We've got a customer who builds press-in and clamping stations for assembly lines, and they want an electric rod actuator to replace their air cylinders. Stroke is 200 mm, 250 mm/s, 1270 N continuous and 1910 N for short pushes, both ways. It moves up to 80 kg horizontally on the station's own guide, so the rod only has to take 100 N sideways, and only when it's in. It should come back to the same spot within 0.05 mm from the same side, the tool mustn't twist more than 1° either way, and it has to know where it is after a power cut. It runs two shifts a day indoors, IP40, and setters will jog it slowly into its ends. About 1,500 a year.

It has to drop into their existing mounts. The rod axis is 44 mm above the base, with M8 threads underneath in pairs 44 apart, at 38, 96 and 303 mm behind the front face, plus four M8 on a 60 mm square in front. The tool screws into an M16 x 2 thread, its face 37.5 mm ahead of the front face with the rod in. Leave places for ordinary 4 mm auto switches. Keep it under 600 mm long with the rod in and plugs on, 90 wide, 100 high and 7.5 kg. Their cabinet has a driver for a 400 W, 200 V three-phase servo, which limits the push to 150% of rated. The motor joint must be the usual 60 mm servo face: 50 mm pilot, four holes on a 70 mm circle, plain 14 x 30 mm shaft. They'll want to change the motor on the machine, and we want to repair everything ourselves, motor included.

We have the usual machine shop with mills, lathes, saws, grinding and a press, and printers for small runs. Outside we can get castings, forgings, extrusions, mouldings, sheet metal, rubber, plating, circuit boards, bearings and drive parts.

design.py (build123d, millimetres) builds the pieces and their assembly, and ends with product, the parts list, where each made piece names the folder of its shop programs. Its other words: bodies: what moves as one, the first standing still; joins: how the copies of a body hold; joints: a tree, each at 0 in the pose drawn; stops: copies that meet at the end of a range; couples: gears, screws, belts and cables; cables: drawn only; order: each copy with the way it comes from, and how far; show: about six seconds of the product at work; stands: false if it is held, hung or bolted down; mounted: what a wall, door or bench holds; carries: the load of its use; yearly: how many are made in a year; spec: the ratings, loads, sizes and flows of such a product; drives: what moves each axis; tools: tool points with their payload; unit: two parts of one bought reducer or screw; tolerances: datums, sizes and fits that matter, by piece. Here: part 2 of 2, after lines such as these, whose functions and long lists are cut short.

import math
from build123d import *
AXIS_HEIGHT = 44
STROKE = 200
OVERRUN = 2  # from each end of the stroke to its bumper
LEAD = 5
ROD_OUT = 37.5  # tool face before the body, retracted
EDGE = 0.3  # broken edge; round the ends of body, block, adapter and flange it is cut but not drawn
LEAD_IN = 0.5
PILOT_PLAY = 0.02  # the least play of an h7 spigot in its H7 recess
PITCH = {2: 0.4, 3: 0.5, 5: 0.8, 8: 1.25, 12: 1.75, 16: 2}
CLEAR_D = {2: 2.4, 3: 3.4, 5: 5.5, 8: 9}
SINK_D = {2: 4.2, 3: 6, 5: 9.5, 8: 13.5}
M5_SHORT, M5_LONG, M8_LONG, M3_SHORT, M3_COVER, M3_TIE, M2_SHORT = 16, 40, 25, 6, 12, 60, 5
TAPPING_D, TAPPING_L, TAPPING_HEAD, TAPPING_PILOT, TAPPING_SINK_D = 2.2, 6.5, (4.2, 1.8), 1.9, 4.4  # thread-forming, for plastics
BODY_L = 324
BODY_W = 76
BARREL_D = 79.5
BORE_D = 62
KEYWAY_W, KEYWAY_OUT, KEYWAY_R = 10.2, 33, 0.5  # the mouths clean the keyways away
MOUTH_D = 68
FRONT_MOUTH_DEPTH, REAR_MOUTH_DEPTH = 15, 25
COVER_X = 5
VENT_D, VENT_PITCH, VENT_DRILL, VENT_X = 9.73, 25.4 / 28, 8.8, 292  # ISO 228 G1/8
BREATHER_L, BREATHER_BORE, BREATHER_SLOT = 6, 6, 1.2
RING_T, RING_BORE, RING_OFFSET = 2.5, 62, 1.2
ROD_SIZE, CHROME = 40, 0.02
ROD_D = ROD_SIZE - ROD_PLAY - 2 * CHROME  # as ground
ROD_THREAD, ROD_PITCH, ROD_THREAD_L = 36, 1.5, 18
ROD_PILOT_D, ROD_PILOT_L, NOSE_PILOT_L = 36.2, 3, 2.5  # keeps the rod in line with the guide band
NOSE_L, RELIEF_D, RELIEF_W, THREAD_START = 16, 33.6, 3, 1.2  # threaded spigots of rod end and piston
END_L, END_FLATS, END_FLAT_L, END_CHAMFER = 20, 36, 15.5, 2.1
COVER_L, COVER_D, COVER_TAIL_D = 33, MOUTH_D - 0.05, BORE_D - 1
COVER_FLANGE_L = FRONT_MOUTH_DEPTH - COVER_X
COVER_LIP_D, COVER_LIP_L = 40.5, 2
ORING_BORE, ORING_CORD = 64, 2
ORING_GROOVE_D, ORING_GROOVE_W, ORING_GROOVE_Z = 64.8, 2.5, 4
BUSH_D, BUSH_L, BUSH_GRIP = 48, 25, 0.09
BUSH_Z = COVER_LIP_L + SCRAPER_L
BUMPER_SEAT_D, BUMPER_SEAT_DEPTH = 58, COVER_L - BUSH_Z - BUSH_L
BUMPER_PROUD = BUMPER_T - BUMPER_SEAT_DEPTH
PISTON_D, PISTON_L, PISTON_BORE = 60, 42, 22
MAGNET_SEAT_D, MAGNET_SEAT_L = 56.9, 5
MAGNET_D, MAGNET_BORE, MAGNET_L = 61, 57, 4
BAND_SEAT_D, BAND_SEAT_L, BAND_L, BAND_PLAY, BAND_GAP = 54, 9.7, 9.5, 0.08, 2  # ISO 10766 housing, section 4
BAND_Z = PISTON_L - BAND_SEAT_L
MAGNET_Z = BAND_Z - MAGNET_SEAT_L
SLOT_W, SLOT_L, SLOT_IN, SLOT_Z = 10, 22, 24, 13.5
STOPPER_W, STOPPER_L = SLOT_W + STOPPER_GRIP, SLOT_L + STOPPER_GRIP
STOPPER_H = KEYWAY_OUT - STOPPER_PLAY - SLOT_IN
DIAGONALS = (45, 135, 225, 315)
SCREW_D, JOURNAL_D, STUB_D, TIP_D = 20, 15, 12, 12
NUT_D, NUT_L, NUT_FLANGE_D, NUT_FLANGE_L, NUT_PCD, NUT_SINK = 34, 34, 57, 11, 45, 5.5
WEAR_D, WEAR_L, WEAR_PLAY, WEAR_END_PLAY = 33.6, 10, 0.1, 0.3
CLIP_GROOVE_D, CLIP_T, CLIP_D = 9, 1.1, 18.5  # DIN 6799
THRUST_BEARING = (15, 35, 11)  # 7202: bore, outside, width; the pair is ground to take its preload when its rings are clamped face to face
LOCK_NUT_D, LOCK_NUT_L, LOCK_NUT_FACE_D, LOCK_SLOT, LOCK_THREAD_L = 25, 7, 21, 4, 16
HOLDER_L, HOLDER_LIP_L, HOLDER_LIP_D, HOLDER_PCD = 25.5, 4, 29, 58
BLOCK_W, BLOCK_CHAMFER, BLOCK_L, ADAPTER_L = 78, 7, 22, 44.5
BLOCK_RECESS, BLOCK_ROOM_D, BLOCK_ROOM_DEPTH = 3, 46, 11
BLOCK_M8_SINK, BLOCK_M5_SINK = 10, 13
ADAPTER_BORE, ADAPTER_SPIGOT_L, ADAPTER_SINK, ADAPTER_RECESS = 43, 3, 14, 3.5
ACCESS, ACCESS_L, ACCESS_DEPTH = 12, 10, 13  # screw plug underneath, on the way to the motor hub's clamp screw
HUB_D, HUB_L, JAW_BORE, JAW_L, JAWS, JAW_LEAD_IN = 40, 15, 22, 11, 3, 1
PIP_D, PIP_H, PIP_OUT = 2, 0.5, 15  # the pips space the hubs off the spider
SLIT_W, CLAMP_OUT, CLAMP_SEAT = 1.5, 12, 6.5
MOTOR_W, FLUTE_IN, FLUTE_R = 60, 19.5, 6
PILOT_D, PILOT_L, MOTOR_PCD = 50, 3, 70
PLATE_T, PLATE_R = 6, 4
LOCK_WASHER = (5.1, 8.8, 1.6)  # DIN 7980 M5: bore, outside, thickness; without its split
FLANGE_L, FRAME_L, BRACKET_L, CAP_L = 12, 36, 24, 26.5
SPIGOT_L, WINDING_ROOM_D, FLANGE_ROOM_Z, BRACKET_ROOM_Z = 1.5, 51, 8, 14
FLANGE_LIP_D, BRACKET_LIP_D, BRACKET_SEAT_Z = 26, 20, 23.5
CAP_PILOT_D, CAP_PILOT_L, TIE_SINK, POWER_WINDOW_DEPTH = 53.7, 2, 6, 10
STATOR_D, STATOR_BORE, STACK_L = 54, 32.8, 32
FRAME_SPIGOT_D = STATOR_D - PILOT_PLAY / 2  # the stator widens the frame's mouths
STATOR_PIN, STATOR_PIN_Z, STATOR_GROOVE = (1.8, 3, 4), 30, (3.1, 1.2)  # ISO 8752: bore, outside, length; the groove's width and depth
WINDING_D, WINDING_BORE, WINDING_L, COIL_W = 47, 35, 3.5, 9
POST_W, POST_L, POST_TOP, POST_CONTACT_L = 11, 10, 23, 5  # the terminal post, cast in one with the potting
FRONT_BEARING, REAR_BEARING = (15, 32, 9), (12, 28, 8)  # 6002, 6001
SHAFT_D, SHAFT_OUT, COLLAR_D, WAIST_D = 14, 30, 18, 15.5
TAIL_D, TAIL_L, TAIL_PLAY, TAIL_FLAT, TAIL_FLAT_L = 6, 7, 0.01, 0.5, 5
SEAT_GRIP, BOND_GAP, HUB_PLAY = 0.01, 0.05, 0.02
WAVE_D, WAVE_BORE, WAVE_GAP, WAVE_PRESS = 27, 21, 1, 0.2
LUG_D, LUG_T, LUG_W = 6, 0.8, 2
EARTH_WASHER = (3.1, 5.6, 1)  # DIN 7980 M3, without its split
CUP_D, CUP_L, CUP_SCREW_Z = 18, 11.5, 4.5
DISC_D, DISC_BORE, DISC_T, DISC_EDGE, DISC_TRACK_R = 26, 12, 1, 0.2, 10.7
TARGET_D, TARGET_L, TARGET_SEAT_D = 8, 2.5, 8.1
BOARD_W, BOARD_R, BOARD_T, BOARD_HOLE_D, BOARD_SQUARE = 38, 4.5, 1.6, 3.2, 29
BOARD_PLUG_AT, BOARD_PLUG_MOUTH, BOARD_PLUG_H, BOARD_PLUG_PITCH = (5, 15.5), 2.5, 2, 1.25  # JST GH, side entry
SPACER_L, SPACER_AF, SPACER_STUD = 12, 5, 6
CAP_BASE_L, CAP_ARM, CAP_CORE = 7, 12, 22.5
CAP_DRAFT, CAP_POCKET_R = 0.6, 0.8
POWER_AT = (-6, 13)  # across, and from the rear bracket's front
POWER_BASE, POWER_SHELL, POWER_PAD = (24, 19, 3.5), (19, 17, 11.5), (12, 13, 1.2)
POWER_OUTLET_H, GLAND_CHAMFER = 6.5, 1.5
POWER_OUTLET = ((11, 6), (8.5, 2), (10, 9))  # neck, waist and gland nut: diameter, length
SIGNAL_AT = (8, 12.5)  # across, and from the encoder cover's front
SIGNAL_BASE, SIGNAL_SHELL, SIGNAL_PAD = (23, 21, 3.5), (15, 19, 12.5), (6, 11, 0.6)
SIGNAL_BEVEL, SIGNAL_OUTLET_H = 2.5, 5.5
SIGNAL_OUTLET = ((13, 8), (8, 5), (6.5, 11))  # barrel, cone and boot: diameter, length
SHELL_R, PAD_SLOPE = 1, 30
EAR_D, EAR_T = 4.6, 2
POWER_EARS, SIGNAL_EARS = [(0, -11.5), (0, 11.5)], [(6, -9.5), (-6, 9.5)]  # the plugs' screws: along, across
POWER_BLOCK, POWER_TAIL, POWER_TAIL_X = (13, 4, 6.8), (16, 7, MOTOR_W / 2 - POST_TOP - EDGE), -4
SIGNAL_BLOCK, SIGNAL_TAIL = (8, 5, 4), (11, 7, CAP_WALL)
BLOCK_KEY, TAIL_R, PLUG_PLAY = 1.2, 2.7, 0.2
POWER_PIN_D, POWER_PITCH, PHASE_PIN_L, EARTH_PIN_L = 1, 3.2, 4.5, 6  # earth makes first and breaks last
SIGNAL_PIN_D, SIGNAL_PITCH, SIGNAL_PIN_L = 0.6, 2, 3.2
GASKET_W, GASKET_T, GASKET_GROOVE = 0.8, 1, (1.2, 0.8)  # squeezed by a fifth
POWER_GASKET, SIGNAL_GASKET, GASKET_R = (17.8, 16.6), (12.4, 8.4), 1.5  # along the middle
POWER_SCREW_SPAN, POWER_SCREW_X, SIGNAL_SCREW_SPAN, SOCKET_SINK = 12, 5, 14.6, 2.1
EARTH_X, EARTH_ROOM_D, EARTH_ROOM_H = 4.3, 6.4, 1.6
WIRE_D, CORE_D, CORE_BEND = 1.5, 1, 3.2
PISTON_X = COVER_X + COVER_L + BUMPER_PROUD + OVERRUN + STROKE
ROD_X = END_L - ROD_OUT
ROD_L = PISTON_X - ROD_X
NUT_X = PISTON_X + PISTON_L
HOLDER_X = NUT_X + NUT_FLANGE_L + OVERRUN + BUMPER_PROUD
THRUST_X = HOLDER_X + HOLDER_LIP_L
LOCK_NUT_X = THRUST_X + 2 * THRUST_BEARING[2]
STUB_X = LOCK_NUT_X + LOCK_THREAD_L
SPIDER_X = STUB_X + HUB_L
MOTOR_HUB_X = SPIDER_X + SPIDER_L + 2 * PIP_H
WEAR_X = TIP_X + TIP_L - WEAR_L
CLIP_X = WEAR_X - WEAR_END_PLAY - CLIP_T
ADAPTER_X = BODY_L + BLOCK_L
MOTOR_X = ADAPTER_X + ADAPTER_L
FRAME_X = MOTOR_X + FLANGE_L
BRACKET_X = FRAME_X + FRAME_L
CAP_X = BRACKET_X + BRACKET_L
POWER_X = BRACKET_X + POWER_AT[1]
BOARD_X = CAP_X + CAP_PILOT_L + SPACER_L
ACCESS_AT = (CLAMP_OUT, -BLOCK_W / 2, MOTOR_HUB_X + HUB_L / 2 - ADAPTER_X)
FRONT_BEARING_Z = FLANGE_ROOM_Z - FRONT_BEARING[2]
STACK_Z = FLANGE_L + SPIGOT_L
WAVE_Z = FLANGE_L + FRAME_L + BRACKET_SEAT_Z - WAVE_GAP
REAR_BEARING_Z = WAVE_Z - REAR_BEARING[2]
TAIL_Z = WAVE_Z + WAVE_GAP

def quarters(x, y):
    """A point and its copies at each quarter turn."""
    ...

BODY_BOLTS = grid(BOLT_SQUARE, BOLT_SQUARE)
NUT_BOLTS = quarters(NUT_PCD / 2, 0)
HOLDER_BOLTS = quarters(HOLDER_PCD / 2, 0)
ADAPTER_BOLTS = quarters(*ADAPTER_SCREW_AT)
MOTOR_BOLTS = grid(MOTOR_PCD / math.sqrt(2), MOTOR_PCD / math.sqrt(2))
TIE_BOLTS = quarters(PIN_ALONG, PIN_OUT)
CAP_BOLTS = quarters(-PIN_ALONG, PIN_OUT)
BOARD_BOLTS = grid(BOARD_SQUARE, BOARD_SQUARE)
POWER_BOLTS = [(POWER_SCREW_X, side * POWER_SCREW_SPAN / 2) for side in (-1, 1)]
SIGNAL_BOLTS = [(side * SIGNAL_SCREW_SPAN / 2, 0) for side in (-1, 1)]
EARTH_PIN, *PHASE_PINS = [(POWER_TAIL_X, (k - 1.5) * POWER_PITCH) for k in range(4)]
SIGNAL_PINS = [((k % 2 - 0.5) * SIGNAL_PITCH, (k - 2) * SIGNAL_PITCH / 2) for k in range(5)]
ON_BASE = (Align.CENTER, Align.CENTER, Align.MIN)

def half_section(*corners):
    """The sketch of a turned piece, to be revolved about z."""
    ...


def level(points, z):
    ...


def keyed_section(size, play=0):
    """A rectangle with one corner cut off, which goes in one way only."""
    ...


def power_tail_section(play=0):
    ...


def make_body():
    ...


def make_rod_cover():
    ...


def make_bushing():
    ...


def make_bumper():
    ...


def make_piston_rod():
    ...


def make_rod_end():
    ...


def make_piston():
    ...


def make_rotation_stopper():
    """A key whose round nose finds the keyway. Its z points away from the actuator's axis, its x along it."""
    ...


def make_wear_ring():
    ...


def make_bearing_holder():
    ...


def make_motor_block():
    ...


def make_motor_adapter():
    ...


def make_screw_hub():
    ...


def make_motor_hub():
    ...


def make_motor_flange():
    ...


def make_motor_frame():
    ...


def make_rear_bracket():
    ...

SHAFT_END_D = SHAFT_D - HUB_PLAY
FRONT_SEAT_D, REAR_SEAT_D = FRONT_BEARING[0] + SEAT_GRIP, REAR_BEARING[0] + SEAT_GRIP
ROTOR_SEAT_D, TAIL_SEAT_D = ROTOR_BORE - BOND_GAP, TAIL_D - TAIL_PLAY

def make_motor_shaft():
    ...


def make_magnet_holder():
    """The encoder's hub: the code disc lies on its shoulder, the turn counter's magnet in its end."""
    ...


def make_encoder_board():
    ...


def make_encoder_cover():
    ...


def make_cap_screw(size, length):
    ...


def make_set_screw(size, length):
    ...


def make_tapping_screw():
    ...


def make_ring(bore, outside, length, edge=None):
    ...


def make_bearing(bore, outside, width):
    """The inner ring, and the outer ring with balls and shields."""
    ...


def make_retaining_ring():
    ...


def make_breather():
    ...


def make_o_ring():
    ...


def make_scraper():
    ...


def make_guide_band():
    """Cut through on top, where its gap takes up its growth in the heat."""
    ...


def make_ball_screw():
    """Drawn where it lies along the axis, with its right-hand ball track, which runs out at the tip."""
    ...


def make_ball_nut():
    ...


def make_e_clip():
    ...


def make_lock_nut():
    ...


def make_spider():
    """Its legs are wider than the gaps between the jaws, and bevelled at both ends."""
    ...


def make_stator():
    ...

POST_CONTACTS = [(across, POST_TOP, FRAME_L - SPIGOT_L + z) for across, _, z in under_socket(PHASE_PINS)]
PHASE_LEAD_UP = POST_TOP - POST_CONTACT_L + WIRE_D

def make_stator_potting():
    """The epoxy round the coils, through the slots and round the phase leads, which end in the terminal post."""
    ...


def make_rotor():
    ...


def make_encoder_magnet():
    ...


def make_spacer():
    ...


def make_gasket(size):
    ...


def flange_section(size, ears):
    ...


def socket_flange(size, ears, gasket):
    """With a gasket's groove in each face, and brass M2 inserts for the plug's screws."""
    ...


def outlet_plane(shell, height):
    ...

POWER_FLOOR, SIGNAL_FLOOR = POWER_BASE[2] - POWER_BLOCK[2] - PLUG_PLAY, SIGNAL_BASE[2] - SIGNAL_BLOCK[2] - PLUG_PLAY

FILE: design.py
def make_earth_lug():
    """The socket's earth contact: the long pin, a strap moulded into the tail, and an eye that is screwed to bare metal."""
    riser, foot = POWER_TAIL_X + POWER_BLOCK[1] / 2 + LEAD_IN, POWER_FLOOR - 2 * LUG_T
    with BuildPart() as lug:
        with BuildSketch():
            with Locations((riser, EARTH_PIN[1] - LUG_W / 2)):
                Rectangle(LUG_T, LUG_W - EARTH_PIN[1], align=Align.MIN)
            with Locations((EARTH_X, 0)):
                Circle(LUG_D / 2)
                Rectangle(EARTH_X - riser, LUG_W, align=(Align.MAX, Align.CENTER))
                Circle(BOARD_HOLE_D / 2, mode=Mode.SUBTRACT)
        extrude(amount=LUG_T)
        with Locations((riser, EARTH_PIN[1], foot)):
            Box(LUG_T, LUG_W, -foot, align=(Align.MIN, Align.CENTER, Align.MIN))
            Box(riser - POWER_TAIL_X + POWER_PIN_D, LUG_W, LUG_T, align=(Align.MAX, Align.CENTER, Align.MIN))
        with Locations((*EARTH_PIN, foot)):
            Cylinder(POWER_PIN_D / 2, 2 * LUG_T + EARTH_PIN_L, align=ON_BASE)
    return lug.part


def make_power_socket():
    """U, V and W stand in its well, and run on through its tail into the stator's terminal post."""
    tip = -POWER_TAIL[2] - POST_CONTACT_L + LEAD_IN
    with BuildPart() as socket:
        add(socket_flange(POWER_BASE, POWER_EARS, POWER_GASKET))
        extrude(power_tail_section(), -POWER_TAIL[2])
        chamfer(socket.edges().group_by(Axis.Z)[0], LEAD_IN)
        extrude(Pos(POWER_TAIL_X, 0, POWER_FLOOR) * keyed_section(POWER_BLOCK, PLUG_PLAY), POWER_BASE[2] - POWER_FLOOR, mode=Mode.SUBTRACT)
        with Locations(level(PHASE_PINS, tip)):
            Cylinder(POWER_PIN_D / 2, POWER_FLOOR + PHASE_PIN_L - tip, align=ON_BASE)
        with Locations(level(POWER_BOLTS, POWER_BASE[2])):
            CounterBoreHole(CLEAR_D[2] / 2, SINK_D[2] / 2, SOCKET_SINK)
        with Locations((EARTH_X, 0)):
            Hole(EARTH_ROOM_D / 2)
        add(make_earth_lug(), mode=Mode.SUBTRACT)
    return socket.part


def contact_block(size, pins, pin_d):
    """A plug's keyed block; its female contacts begin 1.5 behind the face, where no finger reaches."""
    with BuildPart() as block:
        extrude(keyed_section(size), -size[2])
        chamfer(block.edges().group_by(Axis.Z)[0], EDGE)
        with Locations(pins):
            Hole((pin_d + PLUG_PLAY) / 2)
    return block.part


def make_power_plug():
    across, along, high = POWER_SHELL
    (neck, neck_l), (waist, waist_l), (nut, nut_l) = POWER_OUTLET
    outlet, end = outlet_plane(POWER_SHELL, POWER_OUTLET_H), neck_l + waist_l + nut_l
    with BuildPart() as plug:
        with BuildSketch():
            RectangleRounded(along, across, SHELL_R)
        extrude(amount=high)
        chamfer(plug.edges().group_by(Axis.Z)[-1], LEAD_IN)
        with BuildSketch(Plane.XY.offset(high)):
            with Locations(((along - POWER_PAD[1]) / 2 - LEAD_IN, 0)):
                Rectangle(POWER_PAD[1], POWER_PAD[0])
        extrude(amount=POWER_PAD[2], taper=PAD_SLOPE)
        revolve(outlet * half_section((0, -SHELL_R), (neck, -SHELL_R), (neck, neck_l, LEAD_IN), (waist, neck_l), (waist, neck_l + waist_l),
                                      (nut, neck_l + waist_l, LEAD_IN), (nut, end, GLAND_CHAMFER), (0, end)), Axis(outlet.origin, outlet.z_dir))
        extrude(flange_section(POWER_BASE, POWER_EARS), EAR_T)
        with Locations(POWER_EARS):
            Hole(CLEAR_D[2] / 2)
        with Locations((EARTH_X, 0)):
            Hole(EARTH_ROOM_D / 2, EARTH_ROOM_H)
        with Locations((POWER_TAIL_X, 0)):
            add(contact_block(POWER_BLOCK, [(0, y) for _, y in (EARTH_PIN, *PHASE_PINS)], POWER_PIN_D))
    return plug.part


def make_encoder_socket():
    with BuildPart() as socket:
        add(socket_flange(SIGNAL_BASE, SIGNAL_EARS, SIGNAL_GASKET))
        extrude(keyed_section(SIGNAL_TAIL), -SIGNAL_TAIL[2])
        chamfer(socket.edges().group_by(Axis.Z)[0], EDGE)
        extrude(Pos(Z=SIGNAL_FLOOR) * keyed_section(SIGNAL_BLOCK, PLUG_PLAY), SIGNAL_BASE[2] - SIGNAL_FLOOR, mode=Mode.SUBTRACT)
        with Locations(level(SIGNAL_PINS, SIGNAL_FLOOR)):
            Cylinder(SIGNAL_PIN_D / 2, SIGNAL_PIN_L, align=ON_BASE)
        with Locations(level(SIGNAL_BOLTS, SIGNAL_BASE[2])):
            CounterBoreHole(CLEAR_D[2] / 2, TAPPING_SINK_D / 2, TAPPING_HEAD[1])
    return socket.part


def make_encoder_plug():
    across, along, high = SIGNAL_SHELL
    (barrel, barrel_l), (cone, cone_l), (boot, boot_l) = SIGNAL_OUTLET
    outlet, end = outlet_plane(SIGNAL_SHELL, SIGNAL_OUTLET_H), barrel_l + cone_l + boot_l
    with BuildPart() as plug:
        Box(along, across, high, align=ON_BASE)
        chamfer(plug.edges().filter_by(Axis.X).group_by(Axis.Z)[-1], SIGNAL_BEVEL)
        with BuildSketch(Plane.XY.offset(high)):
            with Locations((SIGNAL_BEVEL, 0)):
                Rectangle(SIGNAL_PAD[1], SIGNAL_PAD[0])
        extrude(amount=SIGNAL_PAD[2], taper=PAD_SLOPE)
        revolve(outlet * half_section((0, 0), (barrel, 0), (barrel, barrel_l), (cone, barrel_l + cone_l), (boot, barrel_l + cone_l),
                                      (boot, end, LEAD_IN), (0, end)), Axis(outlet.origin, outlet.z_dir))
        Box(SIGNAL_BASE[1] + 2 * LEAD_IN, across, high, align=(Align.CENTER, Align.CENTER, Align.MAX), mode=Mode.SUBTRACT)
        with BuildSketch():
            for x, y in SIGNAL_EARS:
                SlotCenterPoint((x, y / 2), (x, y), EAR_D)
            with Locations(SIGNAL_EARS):
                Circle(CLEAR_D[2] / 2, mode=Mode.SUBTRACT)
        extrude(amount=EAR_T)
        add(contact_block(SIGNAL_BLOCK, SIGNAL_PINS, SIGNAL_PIN_D))
    return plug.part


# ---- Placing
def spot(x, across=0, up=0):
    return [x, across, AXIS_HEIGHT + up]


def at(x, across=0, up=0, turn=0):
    """A piece with its z toward the motor, turned about that by so many degrees."""
    return Pos(*spot(x, across, up)) * Plane.YZ.location * Rot(Z=turn)


FLIP = Rot(X=180)
OUTWARD = Rot(Y=90)  # a piece's z along the radius
X_UP, X_DOWN = 90, 270
TOP = MOTOR_W / 2
POWER_PLACE = Pos(*spot(POWER_X, POWER_AT[0], TOP))
SIGNAL_PLACE = Pos(*spot(CAP_X, SIGNAL_AT[0], TOP)) * Rot(Y=CAP_DRAFT) * Pos(X=SIGNAL_AT[1])
HUB_PLACES = [at(SPIDER_X), at(MOTOR_HUB_X, turn=180) * FLIP]


def gasket_places(socket, base):
    """On the floors of a socket's two grooves."""
    return [socket * Pos(Z=z) for z in (GASKET_GROOVE[1] - GASKET_T, base[2] - GASKET_GROOVE[1])]


if __name__ == "__main__":
    bumper, stopper, spacer, tapping = make_bumper(), make_rotation_stopper(), make_spacer(), make_tapping_screw()
    power_gasket, signal_gasket = make_gasket(POWER_GASKET), make_gasket(SIGNAL_GASKET)
    m5_short, m5_long, m8 = make_cap_screw(5, M5_SHORT), make_cap_screw(5, M5_LONG), make_cap_screw(8, M8_LONG)
    m3_short, m3_cover, m3_tie, m2 = make_cap_screw(3, M3_SHORT), make_cap_screw(3, M3_COVER), make_cap_screw(3, M3_TIE), make_cap_screw(2, M2_SHORT)
    thrust_inner, thrust_outer = make_bearing(*THRUST_BEARING)
    front_inner, front_outer = make_bearing(*FRONT_BEARING)
    rear_inner, rear_outer = make_bearing(*REAR_BEARING)
    lock_washer = make_ring(*LOCK_WASHER)
    thrust_places = [at(THRUST_X), at(THRUST_X + THRUST_BEARING[2])]
    assembly = Compound(children=[
        at(0) * make_body(),  # Body-1
        Pos(*spot(VENT_X, 0, LEAD_IN - BARREL_D / 2)) * make_breather(),  # Breather-1
        at(COVER_X) * make_rod_cover(),  # Rod cover-1
        at(COVER_X - RING_T) * make_retaining_ring(),  # Retaining ring-1
        at(COVER_X + ORING_GROOVE_Z + ORING_GROOVE_W / 2) * make_o_ring(),  # O-ring-1
        at(COVER_X + COVER_LIP_L) * make_scraper(),  # Scraper-1
        at(COVER_X + BUSH_Z) * make_bushing(),  # Bushing-1
        at(COVER_X + COVER_L - BUMPER_SEAT_DEPTH) * bumper,  # Bumper-1
        at(HOLDER_X - BUMPER_PROUD) * bumper,  # Bumper-2
        at(-ROD_OUT) * make_rod_end(),  # Rod end-1
        at(ROD_X) * make_piston_rod(),  # Piston rod-1
        at(PISTON_X, turn=DIAGONALS[0]) * make_piston(),  # Piston-1
        at(PISTON_X + MAGNET_Z) * make_ring(MAGNET_BORE, MAGNET_D, MAGNET_L, EDGE),  # Ring magnet-1
        at(PISTON_X + BAND_Z) * make_guide_band(),  # Guide band-1
        *[at(PISTON_X + SLOT_Z, turn=angle) * Pos(X=SLOT_IN) * OUTWARD * stopper for angle in DIAGONALS],  # Rotation stopper
        at(NUT_X, turn=DIAGONALS[0]) * make_ball_nut(),  # Ball nut-1
        *[at(NUT_X + NUT_FLANGE_L - NUT_SINK, turn=DIAGONALS[0]) * Pos(*hole) * m5_short for hole in NUT_BOLTS],  # Piston screw
        at(0, turn=X_UP) * make_ball_screw(),  # Ball screw-1
        at(WEAR_X) * make_wear_ring(),  # Wear ring-1
        at(CLIP_X, turn=X_DOWN) * make_e_clip(),  # E-clip-1
        at(HOLDER_X) * make_bearing_holder(),  # Bearing holder-1
        *[place * thrust_inner for place in thrust_places],  # Thrust bearing inner
        *[place * thrust_outer for place in thrust_places],  # Thrust bearing outer
        at(LOCK_NUT_X) * make_lock_nut(),  # Lock nut-1
        at(BODY_L) * make_motor_block(),  # Motor block-1
        *[at(ADAPTER_X - BLOCK_M5_SINK, *hole) * m5_short for hole in HOLDER_BOLTS],  # Holder screw
        *[at(ADAPTER_X - BLOCK_M8_SINK, *hole) * m8 for hole in BODY_BOLTS],  # Block screw
        HUB_PLACES[0] * make_screw_hub(),  # Screw hub-1
        at(SPIDER_X + PIP_H) * make_spider(),  # Spider-1
        HUB_PLACES[1] * make_motor_hub(),  # Motor hub-1
        *[place * Pos(-CLAMP_OUT, -CLAMP_SEAT, -HUB_L / 2) * Rot(X=90) * m5_short for place in HUB_PLACES],  # Clamp screw
        at(ADAPTER_X) * make_motor_adapter(),  # Motor adapter-1
        at(ADAPTER_X) * Pos(ACCESS_AT) * Rot(X=90) * make_set_screw(ACCESS, ACCESS_L),  # Access screw-1
        *[at(MOTOR_X - ADAPTER_SINK, *hole) * m5_long for hole in ADAPTER_BOLTS],  # Adapter screw
        at(MOTOR_X) * make_motor_flange(),  # Motor flange-1
        *[at(MOTOR_X + PLATE_T, *hole) * lock_washer for hole in MOTOR_BOLTS],  # Lock washer
        *[at(MOTOR_X + PLATE_T + LOCK_WASHER[2], *hole) * m5_short for hole in MOTOR_BOLTS],  # Flange screw
        at(FRAME_X) * make_motor_frame(),  # Motor frame-1
        Pos(*spot(FRAME_X + STATOR_PIN_Z, 0, -TOP)) * make_ring(*STATOR_PIN),  # Stator pin-1
        at(MOTOR_X + STACK_Z) * make_stator(),  # Stator-1
        at(MOTOR_X + STACK_Z) * make_stator_potting(),  # Stator potting-1
        at(MOTOR_X + STACK_Z) * make_rotor(),  # Rotor-1
        at(MOTOR_X, turn=X_DOWN) * make_motor_shaft(),  # Motor shaft-1
        at(MOTOR_X + FRONT_BEARING_Z) * front_inner,  # Front bearing inner-1
        at(MOTOR_X + FRONT_BEARING_Z) * front_outer,  # Front bearing outer-1
        at(MOTOR_X + REAR_BEARING_Z) * rear_inner,  # Rear bearing inner-1
        at(MOTOR_X + REAR_BEARING_Z) * rear_outer,  # Rear bearing outer-1
        at(MOTOR_X + WAVE_Z - WAVE_PRESS) * make_ring(WAVE_BORE, WAVE_D, WAVE_GAP + WAVE_PRESS),  # Wave washer-1
        at(BRACKET_X) * make_rear_bracket(),  # Rear bracket-1
        *[at(CAP_X - TIE_SINK, *hole) * m3_tie for hole in TIE_BOLTS],  # Tie screw
        at(MOTOR_X + TAIL_Z, turn=X_DOWN) * make_magnet_holder(),  # Magnet holder-1
        Pos(*spot(MOTOR_X + TAIL_Z + CUP_SCREW_Z, 0, TAIL_FLAT - TAIL_D / 2 - M3_SHORT)) * FLIP * make_set_screw(3, M3_SHORT),  # Set screw-1
        at(MOTOR_X + TAIL_Z + CUP_L - DISC_T) * make_ring(DISC_BORE, DISC_D, DISC_T, DISC_EDGE),  # Code disc-1
        at(MOTOR_X + TAIL_Z + CUP_L - TARGET_L) * make_encoder_magnet(),  # Encoder magnet-1
        *[at(BOARD_X - SPACER_L, *hole) * spacer for hole in BOARD_BOLTS],  # Spacer
        at(BOARD_X) * make_encoder_board(),  # Encoder board-1
        *[at(BOARD_X + BOARD_T, *hole) * m3_short for hole in BOARD_BOLTS],  # Board screw
        at(CAP_X) * make_encoder_cover(),  # Encoder cover-1
        *[at(CAP_X + CAP_BASE_L, *hole) * m3_cover for hole in CAP_BOLTS],  # Cover screw
        POWER_PLACE * make_power_socket(),  # Power socket-1
        POWER_PLACE * make_earth_lug(),  # Earth lug-1
        POWER_PLACE * Pos(EARTH_X, 0, LUG_T) * make_ring(*EARTH_WASHER),  # Earth washer-1
        POWER_PLACE * Pos(EARTH_X, 0, LUG_T + EARTH_WASHER[2]) * m3_short,  # Earth screw-1
        *[POWER_PLACE * Pos(*hole, POWER_BASE[2] - SOCKET_SINK) * m2 for hole in POWER_BOLTS],  # Socket screw
        *[place * power_gasket for place in gasket_places(POWER_PLACE, POWER_BASE)],  # Power gasket
        POWER_PLACE * Pos(Z=POWER_BASE[2]) * make_power_plug(),  # Power plug-1
        *[POWER_PLACE * Pos(*ear, POWER_BASE[2] + EAR_T) * m2 for ear in POWER_EARS],  # Plug screw
        SIGNAL_PLACE * make_encoder_socket(),  # Encoder socket-1
        *[SIGNAL_PLACE * Pos(*hole, SIGNAL_BASE[2] - TAPPING_HEAD[1]) * tapping for hole in SIGNAL_BOLTS],  # Tapping screw
        *[place * signal_gasket for place in gasket_places(SIGNAL_PLACE, SIGNAL_BASE)],  # Signal gasket
        SIGNAL_PLACE * Pos(Z=SIGNAL_BASE[2]) * make_encoder_plug(),  # Encoder plug-1
        *[SIGNAL_PLACE * Pos(*ear, SIGNAL_BASE[2] + EAR_T) * m2 for ear in SIGNAL_EARS],  # Plug screw
    ])


# ---- Product
def copies(name, count=4):
    return [f"{name}-{k}" for k in range(1, count + 1)]


def made(folder, material, finish, **more):
    return {"folder": folder, "material": material, "finish": finish, **more}


def bought(name, material, finish, grams, **more):
    return {"bought": name, "material": material, "finish": finish, "grams": grams, **more}


def thread(male, d, pitch, start, end):
    return {"male": male, "d": d, "pitch": pitch, "from": [0, 0, start], "to": [0, 0, end]}


def inserts(ears, base):
    return [{"male": False, "d": 2, "pitch": PITCH[2], "from": [x, y, base[2]], "to": [x, y, 0]} for x, y in ears]


def fits(*seats, face=None, flats=()):
    """Round seats that are held closer than the rest: diameter, place along z, band.

    With a seating face, the first seat is the datum that the others run true to. Flats: a point on a plane face, and its plus or minus.
    """
    features = [{"at": [0, d / 2, z], "size": band, "ra": 0.8} for d, z, band in seats]
    for feature in features[1:] if face else ():
        feature["position"] = COAXIAL
    datums = {"datums": [face, features[0]["at"]]} if face else {}
    return {"general": "ISO 2768-mK", **datums, "features": features + [{"at": point, "place": band} for point, band in flats]}


def put(names, way, travel):
    return {"put": [names] if isinstance(names, str) else names, "from": way, "travel": travel}


def radial(angle):
    return [0, math.cos(math.radians(angle)), math.sin(math.radians(angle))]


def via(x, across, up, way):
    return ["frame", spot(x, across, up), way]


def phase_lead(colour, across, z):
    """A lead from the coils' interconnection to its contact in the terminal post; it lies in the potting."""
    stack = MOTOR_X + STACK_Z
    return {"d": WIRE_D, "finish": f"{colour} plastic", "through": [
        via(stack + STACK_L + WINDING_L, across, PHASE_LEAD_UP, REAR), via(stack + z - POWER_PIN_D / 2, across, PHASE_LEAD_UP, REAR)]}


def signal_core(colour, across):
    """A core from J1 on the encoder board to the encoder socket, in a loop that lets the cover lift clear of J1."""
    x0, x1 = BOARD_X + BOARD_T + BOARD_PLUG_H, CAP_X + SIGNAL_AT[1]
    near, far, low = BOARD_PLUG_AT[0] + across, SIGNAL_AT[0] + across, BOARD_PLUG_AT[1] + BOARD_PLUG_MOUTH + CORE_BEND
    r, high = near + CORE_D / 2, low + 2 * CORE_D
    return {"d": CORE_D, "finish": f"{colour} plastic", "through": [
        via(x0, near, low - CORE_BEND, ABOVE), via(x0 - CORE_BEND, near, low, FRONT), via(x1 - r, near - r, low, radial(180)),
        via(x1, near - 2 * r, low + CORE_D, REAR), via(x1 + CORE_BEND + r, far - r, high, radial(0)), via(x1 + CORE_BEND, far, high, FRONT),
        via(x1, far, high + CORE_BEND, ABOVE), via(x1, far, TOP - SIGNAL_TAIL[2], ABOVE)]}


FRONT, REAR, ABOVE, BELOW = [-1, 0, 0], [1, 0, 0], [0, 0, 1], [0, 0, -1]
AL, PROFILE, BLACK, DARK = "aluminium 6061-T6", "aluminium 6063-T6", "#2b2b2d paint", "#2b2b2d plastic"
BALL_SCREW = "rolled ball screw 20 x 5, C7, for 3000 rpm, with flanged nut and ends ground to h5"
THRUST = "angular contact ball bearing 7202 B DB, 15 x 35 x 11, matched pair, back to back, light preload"
MOTOR = "frameless servo motor 54 x 32, 200 V 400 W, 1.27 N m at 3000 rpm, 3.8 N m peak, potted class F, stack ground u6"
POWER_SOCKET = "servo power socket, 3 pins + leading earth pin with eye, 250 V 10 A"
COAXIAL, KEY_FLANK = 0.04, 0.015  # the zone of seats in line; plus or minus on each flank of a stopper, its slot and its keyway
RATED_N, PEAK_N, SIDE_N, RPM = 1270, 1910, 100, 3000

product = {
    "name": "Electric rod actuator, size 63, in-line servo motor, 200 mm stroke",
    "yearly": 1500,
    "pieces": {
        "Body": made("body", PROFILE, "anodised aluminium"),
        "Rod cover": made("rod_cover", AL, "anodised aluminium"),
        "Bushing": made("bushing", "phosphor bronze", "bronze"),
        "Bumper": made("bumper", "rubber NBR", "black rubber"),  # 90 Shore A
        "Piston rod": made("piston_rod", "stainless steel 304", "chrome", threads=[
            thread(False, ROD_THREAD, ROD_PITCH, ROD_PILOT_L, ROD_THREAD_L),
            thread(False, ROD_THREAD, ROD_PITCH, ROD_L - ROD_PILOT_L, ROD_L - ROD_THREAD_L)]),
        "Rod end": made("rod_end", "free-cutting steel 11SMnPb30", "nickel", threads=[thread(True, ROD_THREAD, ROD_PITCH, END_L + RELIEF_W, END_L + NOSE_L)]),
        "Piston": made("piston", AL, "aluminium", threads=[thread(True, ROD_THREAD, ROD_PITCH, -NOSE_PILOT_L - RELIEF_W, -NOSE_L)]),
        "Rotation stopper": made("rotation_stopper", "acetal (POM)", "white plastic"),
        "Wear ring": made("wear_ring", "acetal (POM)", "white plastic"),
        "Bearing holder": made("bearing_holder", AL, "aluminium"),
        "Motor block": made("motor_block", AL, BLACK),
        "Motor adapter": made("motor_adapter", PROFILE, BLACK),
        "Screw hub": made("screw_hub", AL, "aluminium"),
        "Motor hub": made("motor_hub", AL, "aluminium"),
        "Motor flange": made("motor_flange", AL, BLACK),
        "Motor frame": made("motor_frame", PROFILE, BLACK),
        "Rear bracket": made("rear_bracket", PROFILE, BLACK),
        "Motor shaft": made("motor_shaft", "steel C45", "steel"),
        "Magnet holder": made("magnet_holder", "brass C360", "brass"),
        "Encoder board": made("encoder_board", "FR4", "green plastic"),
        "Encoder cover": made("encoder_cover", "PBT-GF30 V0", DARK),
        "Ball screw": bought(BALL_SCREW, "steel", "steel", 695, threads=[thread(True, JOURNAL_D, 1, LOCK_NUT_X - 1, STUB_X)]),
        "Ball nut": bought(BALL_SCREW, "steel", "steel", 300),
        "Thrust bearing inner": bought(THRUST, "steel", "steel", 15),
        "Thrust bearing outer": bought(THRUST, "steel", "steel", 30),
        "Lock nut": bought("self-locking slotted bearing nut M15x1", "steel", "blackened steel", 15, threads=[thread(False, JOURNAL_D, 1, 0, LOCK_NUT_L)]),
        "Retaining ring": bought("internal circlip JIS B 2804, bore 68", "spring steel", "zinc steel", 19, flexible=True),
        "O-ring": {"bought": f"ORING {ORING_BORE}x{ORING_CORD}"},
        "Scraper": bought("rod wiper lip seal 40 x 46 x 4, NBR", "rubber NBR", "black rubber", 2),
        "Breather": bought("flush breather plug G1/8, sintered bronze, slotted, thread lock", "sintered bronze", "bronze", 2,
                           threads=[thread(True, VENT_D, VENT_PITCH, 0, BREATHER_L)]),
        "Ring magnet": bought("bonded neodymium ring magnet 61 x 57 x 4", "neodymium", "dark grey plastic", 9),
        "Guide band": bought("piston guide ring 62 x 54 x 9.5, split, wall 3.96 +/-0.015", "acetal (POM)", "white plastic", 10),
        "E-clip": {"bought": f"DIN6799 {CLIP_GROOVE_D}"},
        "Spider": bought("backlash-free jaw coupling spider 40, urethane 98 Shore A", "TPU", "red plastic", 7),
        "Stator": bought(MOTOR, "steel and copper", "copper", 390),
        "Stator potting": bought(MOTOR, "epoxy", "black plastic", 14),
        "Stator pin": bought("spring pin ISO 8752 3x4", "spring steel", "blackened steel", 0.1),
        "Rotor": bought(MOTOR, "steel", "blackened steel", 140),
        "Front bearing inner": {"bought": "BEARING 6002"},
        "Front bearing outer": {"bought": "BEARING 6002"},
        "Rear bearing inner": {"bought": "BEARING 6001"},
        "Rear bearing outer": {"bought": "BEARING 6001"},
        "Wave washer": bought("wave washer 27 x 21 x 0.3, free height 2.5", "spring steel", "blackened steel", 1, flexible=True),
        "Encoder magnet": {"bought": f"MAGNET {TARGET_D}x{TARGET_L}"},  # magnetised across its diameter
        "Code disc": bought("reflective code disc 26 x 12 x 1, chrome on glass, absolute track", "glass", "chrome", 1),
        "Spacer": bought(f"hexagon standoff M3x{SPACER_L}, male-female, thread lock", "brass", "brass", 2, threads=[
            thread(True, 3, PITCH[3], 0, -SPACER_STUD), thread(False, 3, PITCH[3], SPACER_L, SPACER_L - SPACER_STUD)]),
        "Power socket": bought(POWER_SOCKET, "PBT", DARK, 4, threads=inserts(POWER_EARS, POWER_BASE)),
        "Earth lug": bought(POWER_SOCKET, "copper", "tin", 0.4),
        "Power plug": bought("servo power plug, angled, screw-fixed, female, 3 pins + earth, 250 V 10 A", "PBT", DARK, 8),
        "Encoder socket": bought("encoder socket, 5 pins, 5 V DC 1 A and RS-485", "PBT", DARK, 3, threads=inserts(SIGNAL_EARS, SIGNAL_BASE)),
        "Encoder plug": bought("encoder plug, angled, screw-fixed, female, 5 poles, 5 V DC 1 A and RS-485", "PBT", DARK, 8),
        "Power gasket": bought("frame gasket 18.6 x 17.4 x 1, NBR", "rubber NBR", "black rubber", 0.1),  # sold with the connectors
        "Signal gasket": bought("frame gasket 13.2 x 9.2 x 1, NBR", "rubber NBR", "black rubber", 0.1),
        "Lock washer": bought("spring lock washer DIN 7980 M5", "spring steel", "zinc steel", 0.5),
        "Earth washer": bought("spring lock washer DIN 7980 M3", "spring steel", "zinc steel", 0.1),
        "Piston screw": {"bought": f"ISO4762 M5x{M5_SHORT} thread lock"},
        "Holder screw": {"bought": f"ISO4762 M5x{M5_SHORT} thread lock"},
        "Flange screw": {"bought": f"ISO4762 M5x{M5_SHORT}", "finish": "zinc steel"},
        "Adapter screw": {"bought": f"ISO4762 M5x{M5_LONG}"},
        "Block screw": {"bought": f"ISO4762 M8x{M8_LONG}"},
        "Tie screw": {"bought": f"ISO4762 M3x{M3_TIE}"},
        "Cover screw": {"bought": f"ISO4762 M3x{M3_COVER} thread lock", "finish": "blackened steel"},
        "Board screw": {"bought": f"ISO4762 M3x{M3_SHORT} thread lock"},
        "Earth screw": {"bought": f"ISO4762 M3x{M3_SHORT}"},
        "Socket screw": {"bought": f"ISO4762 M2x{M2_SHORT} thread lock"},
        "Plug screw": {"bought": f"ISO4762 M2x{M2_SHORT}", "finish": "blackened steel"},
        "Tapping screw": {"bought": f"TAPPING {TAPPING_D}x{TAPPING_L}"},
        "Clamp screw": {"bought": f"ISO4762 M5x{M5_SHORT} thread lock"},
        "Access screw": {"bought": f"ISO4026 M{ACCESS}x{ACCESS_L} thread lock"},
        "Set screw": {"bought": f"ISO4026 M3x{M3_SHORT} thread lock"},
    },
    "bodies": {
        "frame": ["Body-1"],
        "rod": ["Piston rod-1", "Rod end-1", "Piston-1", "Ring magnet-1", "Guide band-1", "Ball nut-1", *copies("Rotation stopper"),
                *copies("Piston screw")],
        "spindle": ["Ball screw-1", "Wear ring-1", "E-clip-1", *copies("Thrust bearing inner", 2), "Lock nut-1", "Screw hub-1", "Spider-1",
                    "Motor hub-1", *copies("Clamp screw", 2), "Motor shaft-1", "Rotor-1", "Front bearing inner-1", "Rear bearing inner-1",
                    "Magnet holder-1", "Set screw-1", "Code disc-1", "Encoder magnet-1"],
    },
    "joins": [
        ["Bushing-1", "Rod cover-1", "press"],
        ["Bumper-1", "Rod cover-1", "glue"],
        ["Bumper-2", "Bearing holder-1", "glue"],
        ["Ring magnet-1", "Piston-1", "glue"],
        ["Piston rod-1", "Piston-1", "glue"],  # screwed to its shoulder with thread lock
        ["Rod end-1", "Piston rod-1", "glue"],  # screwed to its shoulder with thread lock
        *[[name, "Piston-1", "press"] for name in copies("Rotation stopper")],
        ["Screw hub-1", "Ball screw-1", "clamp"],
        ["Motor hub-1", "Motor shaft-1", "clamp"],
        ["Stator-1", "Motor frame-1", "press"],  # shrunk in, with the frame at 150 C
        ["Stator pin-1", "Motor frame-1", "press"],
        ["Rotor-1", "Motor shaft-1", "glue"],
        ["Front bearing inner-1", "Motor shaft-1", "press"],
        ["Rear bearing inner-1", "Motor shaft-1", "press"],
        ["Code disc-1", "Magnet holder-1", "glue"],
        ["Encoder magnet-1", "Magnet holder-1", "glue"],
    ],
    "joints": [
        {"name": "stroke", "type": "slide", "on": "frame", "moves": "rod", "at": spot(COVER_X + BUSH_Z + BUSH_L / 2), "axis": FRONT, "range": [-OVERRUN, STROKE + OVERRUN]},
        {"name": "spindle", "type": "hinge", "on": "frame", "moves": "spindle", "at": spot(THRUST_X + THRUST_BEARING[2]), "axis": REAR},
    ],
    "stops": [
        {"joint": "stroke", "at": -OVERRUN, "between": ["Ball nut-1", "Bumper-2"]},
        {"joint": "stroke", "at": STROKE + OVERRUN, "between": ["Piston-1", "Bumper-1"]},
    ],
    "couples": [{"follows": "spindle", "drive": "stroke", "ratio": 360 / LEAD, "between": ["Ball screw-1", "Ball nut-1"], "unit": True}],
    # 1.27 N m on a lead of 5 at 80% gives the rated force; the driver limits the push to 150% of it.
    "drives": [{"joint": "stroke", "by": ["Stator-1", "Rotor-1"], "rated": RATED_N, "peak": PEAK_N, "speed": RPM * LEAD / 60, "brake": False}],
    "tools": [{"on": "Rod end-1", "at": spot(-ROD_OUT), "payload_kg": 80}],  # pushed along an outside guide
    # Rails, all from the servo driver, which trips on overcurrent and overload; its cabinet has the 10 A breaker and the stop button:
    #   200 V three-phase, 2.8 A rated, 8.5 A peak: power plug, power socket, terminal post, potted leads U, V, W of 0.75 mm2, coils.
    #   Earth: the socket's long pin, its eye on bare metal on the rear bracket, and the masked seats of frame, flange, adapter and block.
    #   5 V, 0.1 A: encoder plug, encoder socket, five cores (5 V, battery, ground, RS-485 B and A), J1 of the encoder board.
    #   3.6 V, 20 uA, from the battery on the driver: the same way to the board's turn counter.
    # There is no brake and no fan. The ring magnet works optional switches in the body's grooves.
    "cables": [
        *[phase_lead(colour, across, z) for colour, (across, _, z) in zip(("red", "white", "blue"), POST_CONTACTS)],
        *[signal_core(colour, (pin - 2) * BOARD_PLUG_PITCH) for pin, colour in enumerate(("red", "orange", "black", "blue", "white"))],
    ],
    "order": [
        {"group": "rod cover", "steps": [
            {"put": ["Rod cover-1"]}, put("Scraper-1", REAR, 40), put("Bushing-1", REAR, 40), put("Bumper-1", REAR, 15), put("O-ring-1", FRONT, 15)]},
        {"group": "fixed bearing", "steps": [
            {"put": ["Bearing holder-1"]}, put("Bumper-2", FRONT, 15),
            put(["Thrust bearing inner-1", "Thrust bearing outer-1"], REAR, 35), put(["Thrust bearing inner-2", "Thrust bearing outer-2"], REAR, 25)]},
        {"group": "piston", "steps": [
            {"put": ["Piston-1"]}, *[put(name, radial(angle), 20) for name, angle in zip(copies("Rotation stopper"), DIAGONALS)],
            put("Ring magnet-1", REAR, 25), put("Guide band-1", REAR, 20)]},
        # Nut, thrust bearings, wear ring, guide band, stoppers and rod are greased
        {"group": "screw drive", "steps": [
            {"put": ["Ball screw-1", "Ball nut-1"]}, put("@piston", FRONT, 295), put(copies("Piston screw"), REAR, 95),
            put("Wear ring-1", FRONT, 25), put("E-clip-1", ABOVE, 30), put("Piston rod-1", FRONT, 250), put("Rod end-1", FRONT, 30),
            put("@fixed bearing", REAR, 70), put("Lock nut-1", REAR, 40)]},
        # The coupling is pressed together on the bench; the motor's plain shaft enters it later at any angle
        {"group": "coupling", "steps": [{"put": ["Screw hub-1"]}, put("Spider-1", REAR, 20), put("Motor hub-1", REAR, 20)]},
        {"group": "rotor", "steps": [
            {"put": ["Motor shaft-1"]}, put("Rotor-1", REAR, 70), put(["Front bearing inner-1", "Front bearing outer-1"], FRONT, 45),
            put(["Rear bearing inner-1", "Rear bearing outer-1"], REAR, 25)]},
        {"group": "rear bracket", "steps": [{"put": ["Rear bracket-1"]}, put("Wave washer-1", FRONT, 35)]},
        {"group": "code wheel", "steps": [{"put": ["Magnet holder-1"]}, put("Encoder magnet-1", REAR, 10), put("Code disc-1", REAR, 10)]},
        {"group": "encoder cover", "steps": [
            {"put": ["Encoder socket-1"]}, put("Signal gasket-1", BELOW, 10), put("Encoder cover-1", BELOW, 15),
            put(copies("Tapping screw", 2), ABOVE, 15), put("Signal gasket-2", ABOVE, 10)]},
        {"group": "power socket", "steps": [
            {"put": ["Power socket-1", "Earth lug-1"]}, put("Power gasket-1", BELOW, 20), put("Power gasket-2", ABOVE, 10)]},
        # The pin clocks the stator, so that the power socket plugs straight down into its terminal post; J1 is plugged before the cover closes
        {"group": "motor", "steps": [
            {"put": ["Motor frame-1"]}, put("Stator pin-1", BELOW, 10), put("Motor flange-1", FRONT, 15),
            put(["Stator-1", "Stator potting-1"], REAR, 50), put("@rotor", REAR, 100), put("@rear bracket", REAR, 45), put(copies("Tie screw"), REAR, 80),
            put("@power socket", ABOVE, 20), put(copies("Socket screw", 2), ABOVE, 20), put("Earth washer-1", ABOVE, 15), put("Earth screw-1", ABOVE, 20),
            put("@code wheel", REAR, 15), put("Set screw-1", BELOW, 35),
            put(copies("Spacer"), REAR, 20), put("Encoder board-1", REAR, 15), put(copies("Board screw"), REAR, 15),
            put("@encoder cover", REAR, 35), put(copies("Cover screw"), REAR, 40)]},
        {"put": ["Body-1"]}, put("Breather-1", BELOW, 20),
        # The nut's flange still stands out of the body, to be held and turned, when the stoppers meet their keyways
        put("@screw drive", REAR, 375), put("Motor block-1", REAR, 40), put(copies("Holder screw"), REAR, 45), put(copies("Block screw"), REAR, 50),
        put("@rod cover", FRONT, 90), put("Retaining ring-1", FRONT, 50),

        put("@coupling", REAR, 25), put("Clamp screw-1", BELOW, 60), put("Motor adapter-1", REAR, 50), put(copies("Adapter screw"), REAR, 65),
        put("@motor", REAR, 45), put(copies("Lock washer"), REAR, 100), put(copies("Flange screw"), REAR, 120),
        put("Clamp screw-2", BELOW, 60), put("Access screw-1", BELOW, 20),
        put("Encoder plug-1", ABOVE, 20), put(copies("Plug screw")[2:], ABOVE, 20), put("Power plug-1", ABOVE, 25), put(copies("Plug screw", 2), ABOVE, 20),
    ],
    "show": [
        {"move": {"stroke": STROKE}, "seconds": 2}, {"move": {"stroke": STROKE / 2}, "seconds": 1},
        {"move": {"stroke": 0.8 * STROKE}, "seconds": 1}, {"move": {"stroke": 0}, "seconds": 2},
    ],
    "carries": [{"on": ["Rod end-1"], "newtons": PEAK_N, "way": REAR}],
    "tolerances": {
        "Body": fits((BORE_D, BODY_L / 2, "H7"), (MOUTH_D, (COVER_X + FRONT_MOUTH_DEPTH) / 2, "H7"), (MOUTH_D, BODY_L - REAR_MOUTH_DEPTH / 2, "H7"),
                     face=[0, (MOUTH_D + BODY_W) / 4, BODY_L],
                     flats=[([x, y, BODY_L / 2], KEY_FLANK) for side in (-1, 1) for x, y in quarters(
                         (BORE_D / 2 + KEYWAY_OUT - side * KEYWAY_W) / math.sqrt(8), (BORE_D / 2 + KEYWAY_OUT + side * KEYWAY_W) / math.sqrt(8))]),
        "Piston rod": fits((ROD_D, ROD_L / 2, "h7"), (ROD_PILOT_D, ROD_PILOT_L / 2, "H8"), (ROD_PILOT_D, ROD_L - ROD_PILOT_L / 2, "H8")),
        "Bushing": fits((ROD_SIZE, BUSH_L / 2, "H7"), (BUSH_D + BUSH_GRIP, BUSH_L / 2, "h6")),
        "Rod cover": fits((BUSH_D, BUSH_Z + BUSH_L / 2, "H7"), (COVER_D, ORING_GROOVE_Z / 2, "h7"),
                          (ORING_GROOVE_D, ORING_GROOVE_Z + ORING_GROOVE_W / 2, "h9"), face=[0, (BORE_D + COVER_D) / 4, COVER_FLANGE_L]),
        "Piston": fits((NUT_D, MAGNET_Z, "H7"), (BAND_SEAT_D, BAND_Z + BAND_L / 2, "h7"), (MAGNET_SEAT_D, MAGNET_Z + MAGNET_L / 2, "h9"),
                       (ROD_PILOT_D - PILOT_PLAY, -NOSE_PILOT_L / 2, "h7"), face=[NUT_PCD / math.sqrt(8), NUT_PCD / math.sqrt(8), PISTON_L],
                       flats=[([x, y, SLOT_Z], KEY_FLANK) for side in (-1, 1) for x, y in quarters(SLOT_IN + 2, side * SLOT_W / 2)]),
        "Rotation stopper": fits(flats=[([0, side * STOPPER_W / 2, STOPPER_H / 2], KEY_FLANK) for side in (-1, 1)]),
        "Wear ring": fits((TIP_D, WEAR_L / 2, "H9"), (WEAR_D, WEAR_L / 2, "h10")),
        "Bearing holder": fits((THRUST_BEARING[1], HOLDER_L / 2, "H7"), (MOUTH_D - PILOT_PLAY, HOLDER_L / 2, "h7"),
                               face=[0, (HOLDER_LIP_D + THRUST_BEARING[1]) / 4, HOLDER_LIP_L]),
        "Motor block": fits((MOUTH_D, BLOCK_RECESS / 2, "H7"), (BLOCK_ROOM_D, BLOCK_L - ADAPTER_SPIGOT_L, "H7"), face=[0, (MOUTH_D + BLOCK_W) / 4, 0]),
        "Motor adapter": fits((BLOCK_ROOM_D - PILOT_PLAY, -ADAPTER_SPIGOT_L / 2, "h7"), (PILOT_D, ADAPTER_L - ADAPTER_RECESS / 2, "H7"),
                              face=[0, MOUTH_D / 2, 0]),
        "Screw hub": fits((STUB_D, -HUB_L / 2, "H7")),
        "Motor hub": fits((SHAFT_D, -HUB_L / 2, "H7")),
        "Motor flange": fits((FRONT_BEARING[1], FLANGE_ROOM_Z / 2, "H7"), (PILOT_D - PILOT_PLAY, -PILOT_L / 2, "h7"),
                             (FRAME_SPIGOT_D, FLANGE_L + SPIGOT_L / 2, "h7"), face=[0, (PILOT_D + MOTOR_W) / 4, 0]),
        "Motor frame": fits((STATOR_D, FRAME_L / 3, "H6"), face=[0, (STATOR_D + MOTOR_W) / 4, 0],
                            flats=[([0, (STATOR_D + MOTOR_W) / 4, FRAME_L], 0.05)]),
        "Rear bracket": fits((REAR_BEARING[1], (BRACKET_ROOM_Z + BRACKET_SEAT_Z) / 2, "H7"), (FRAME_SPIGOT_D, -SPIGOT_L / 2, "h7"),
                             face=[0, (STATOR_D + MOTOR_W) / 4, 0]),
        "Motor shaft": fits((FRONT_SEAT_D, FLANGE_ROOM_Z / 2, "h5"), (REAR_SEAT_D, (REAR_BEARING_Z + WAVE_Z) / 2, "h5"),
                            (SHAFT_END_D, -SHAFT_OUT / 2, "h6"), (ROTOR_SEAT_D, STACK_Z + STACK_L / 2, "h6"), (TAIL_SEAT_D, TAIL_Z + 1, "h5")),
        "Magnet holder": fits((TAIL_D, CUP_SCREW_Z, "H7"), (DISC_BORE - BOND_GAP, CUP_L - DISC_T / 2, "h7"), (TARGET_SEAT_D, CUP_L - TARGET_L / 2, "H9")),
    },
    "stands": False,
    "mounted": ["Body-1"],
    "spec": {
        "grams": 7000,
        "size": [546, BLOCK_W, 91],
        "volts": 200, "watts": 400, "ip": 40, "rpm": RPM,
        "mates": [["Rod end-1", "M16"], ["Body-1", "M8"], ["Motor flange-1", f"PCD {MOTOR_PCD}"]],
        "loads": [{"on": "Rod end-1", "newtons": newtons, "way": way, "at": spot(-ROD_OUT)}
                  for newtons, way in ((PEAK_N, REAR), (PEAK_N, FRONT), (SIDE_N, BELOW))],
    },
}
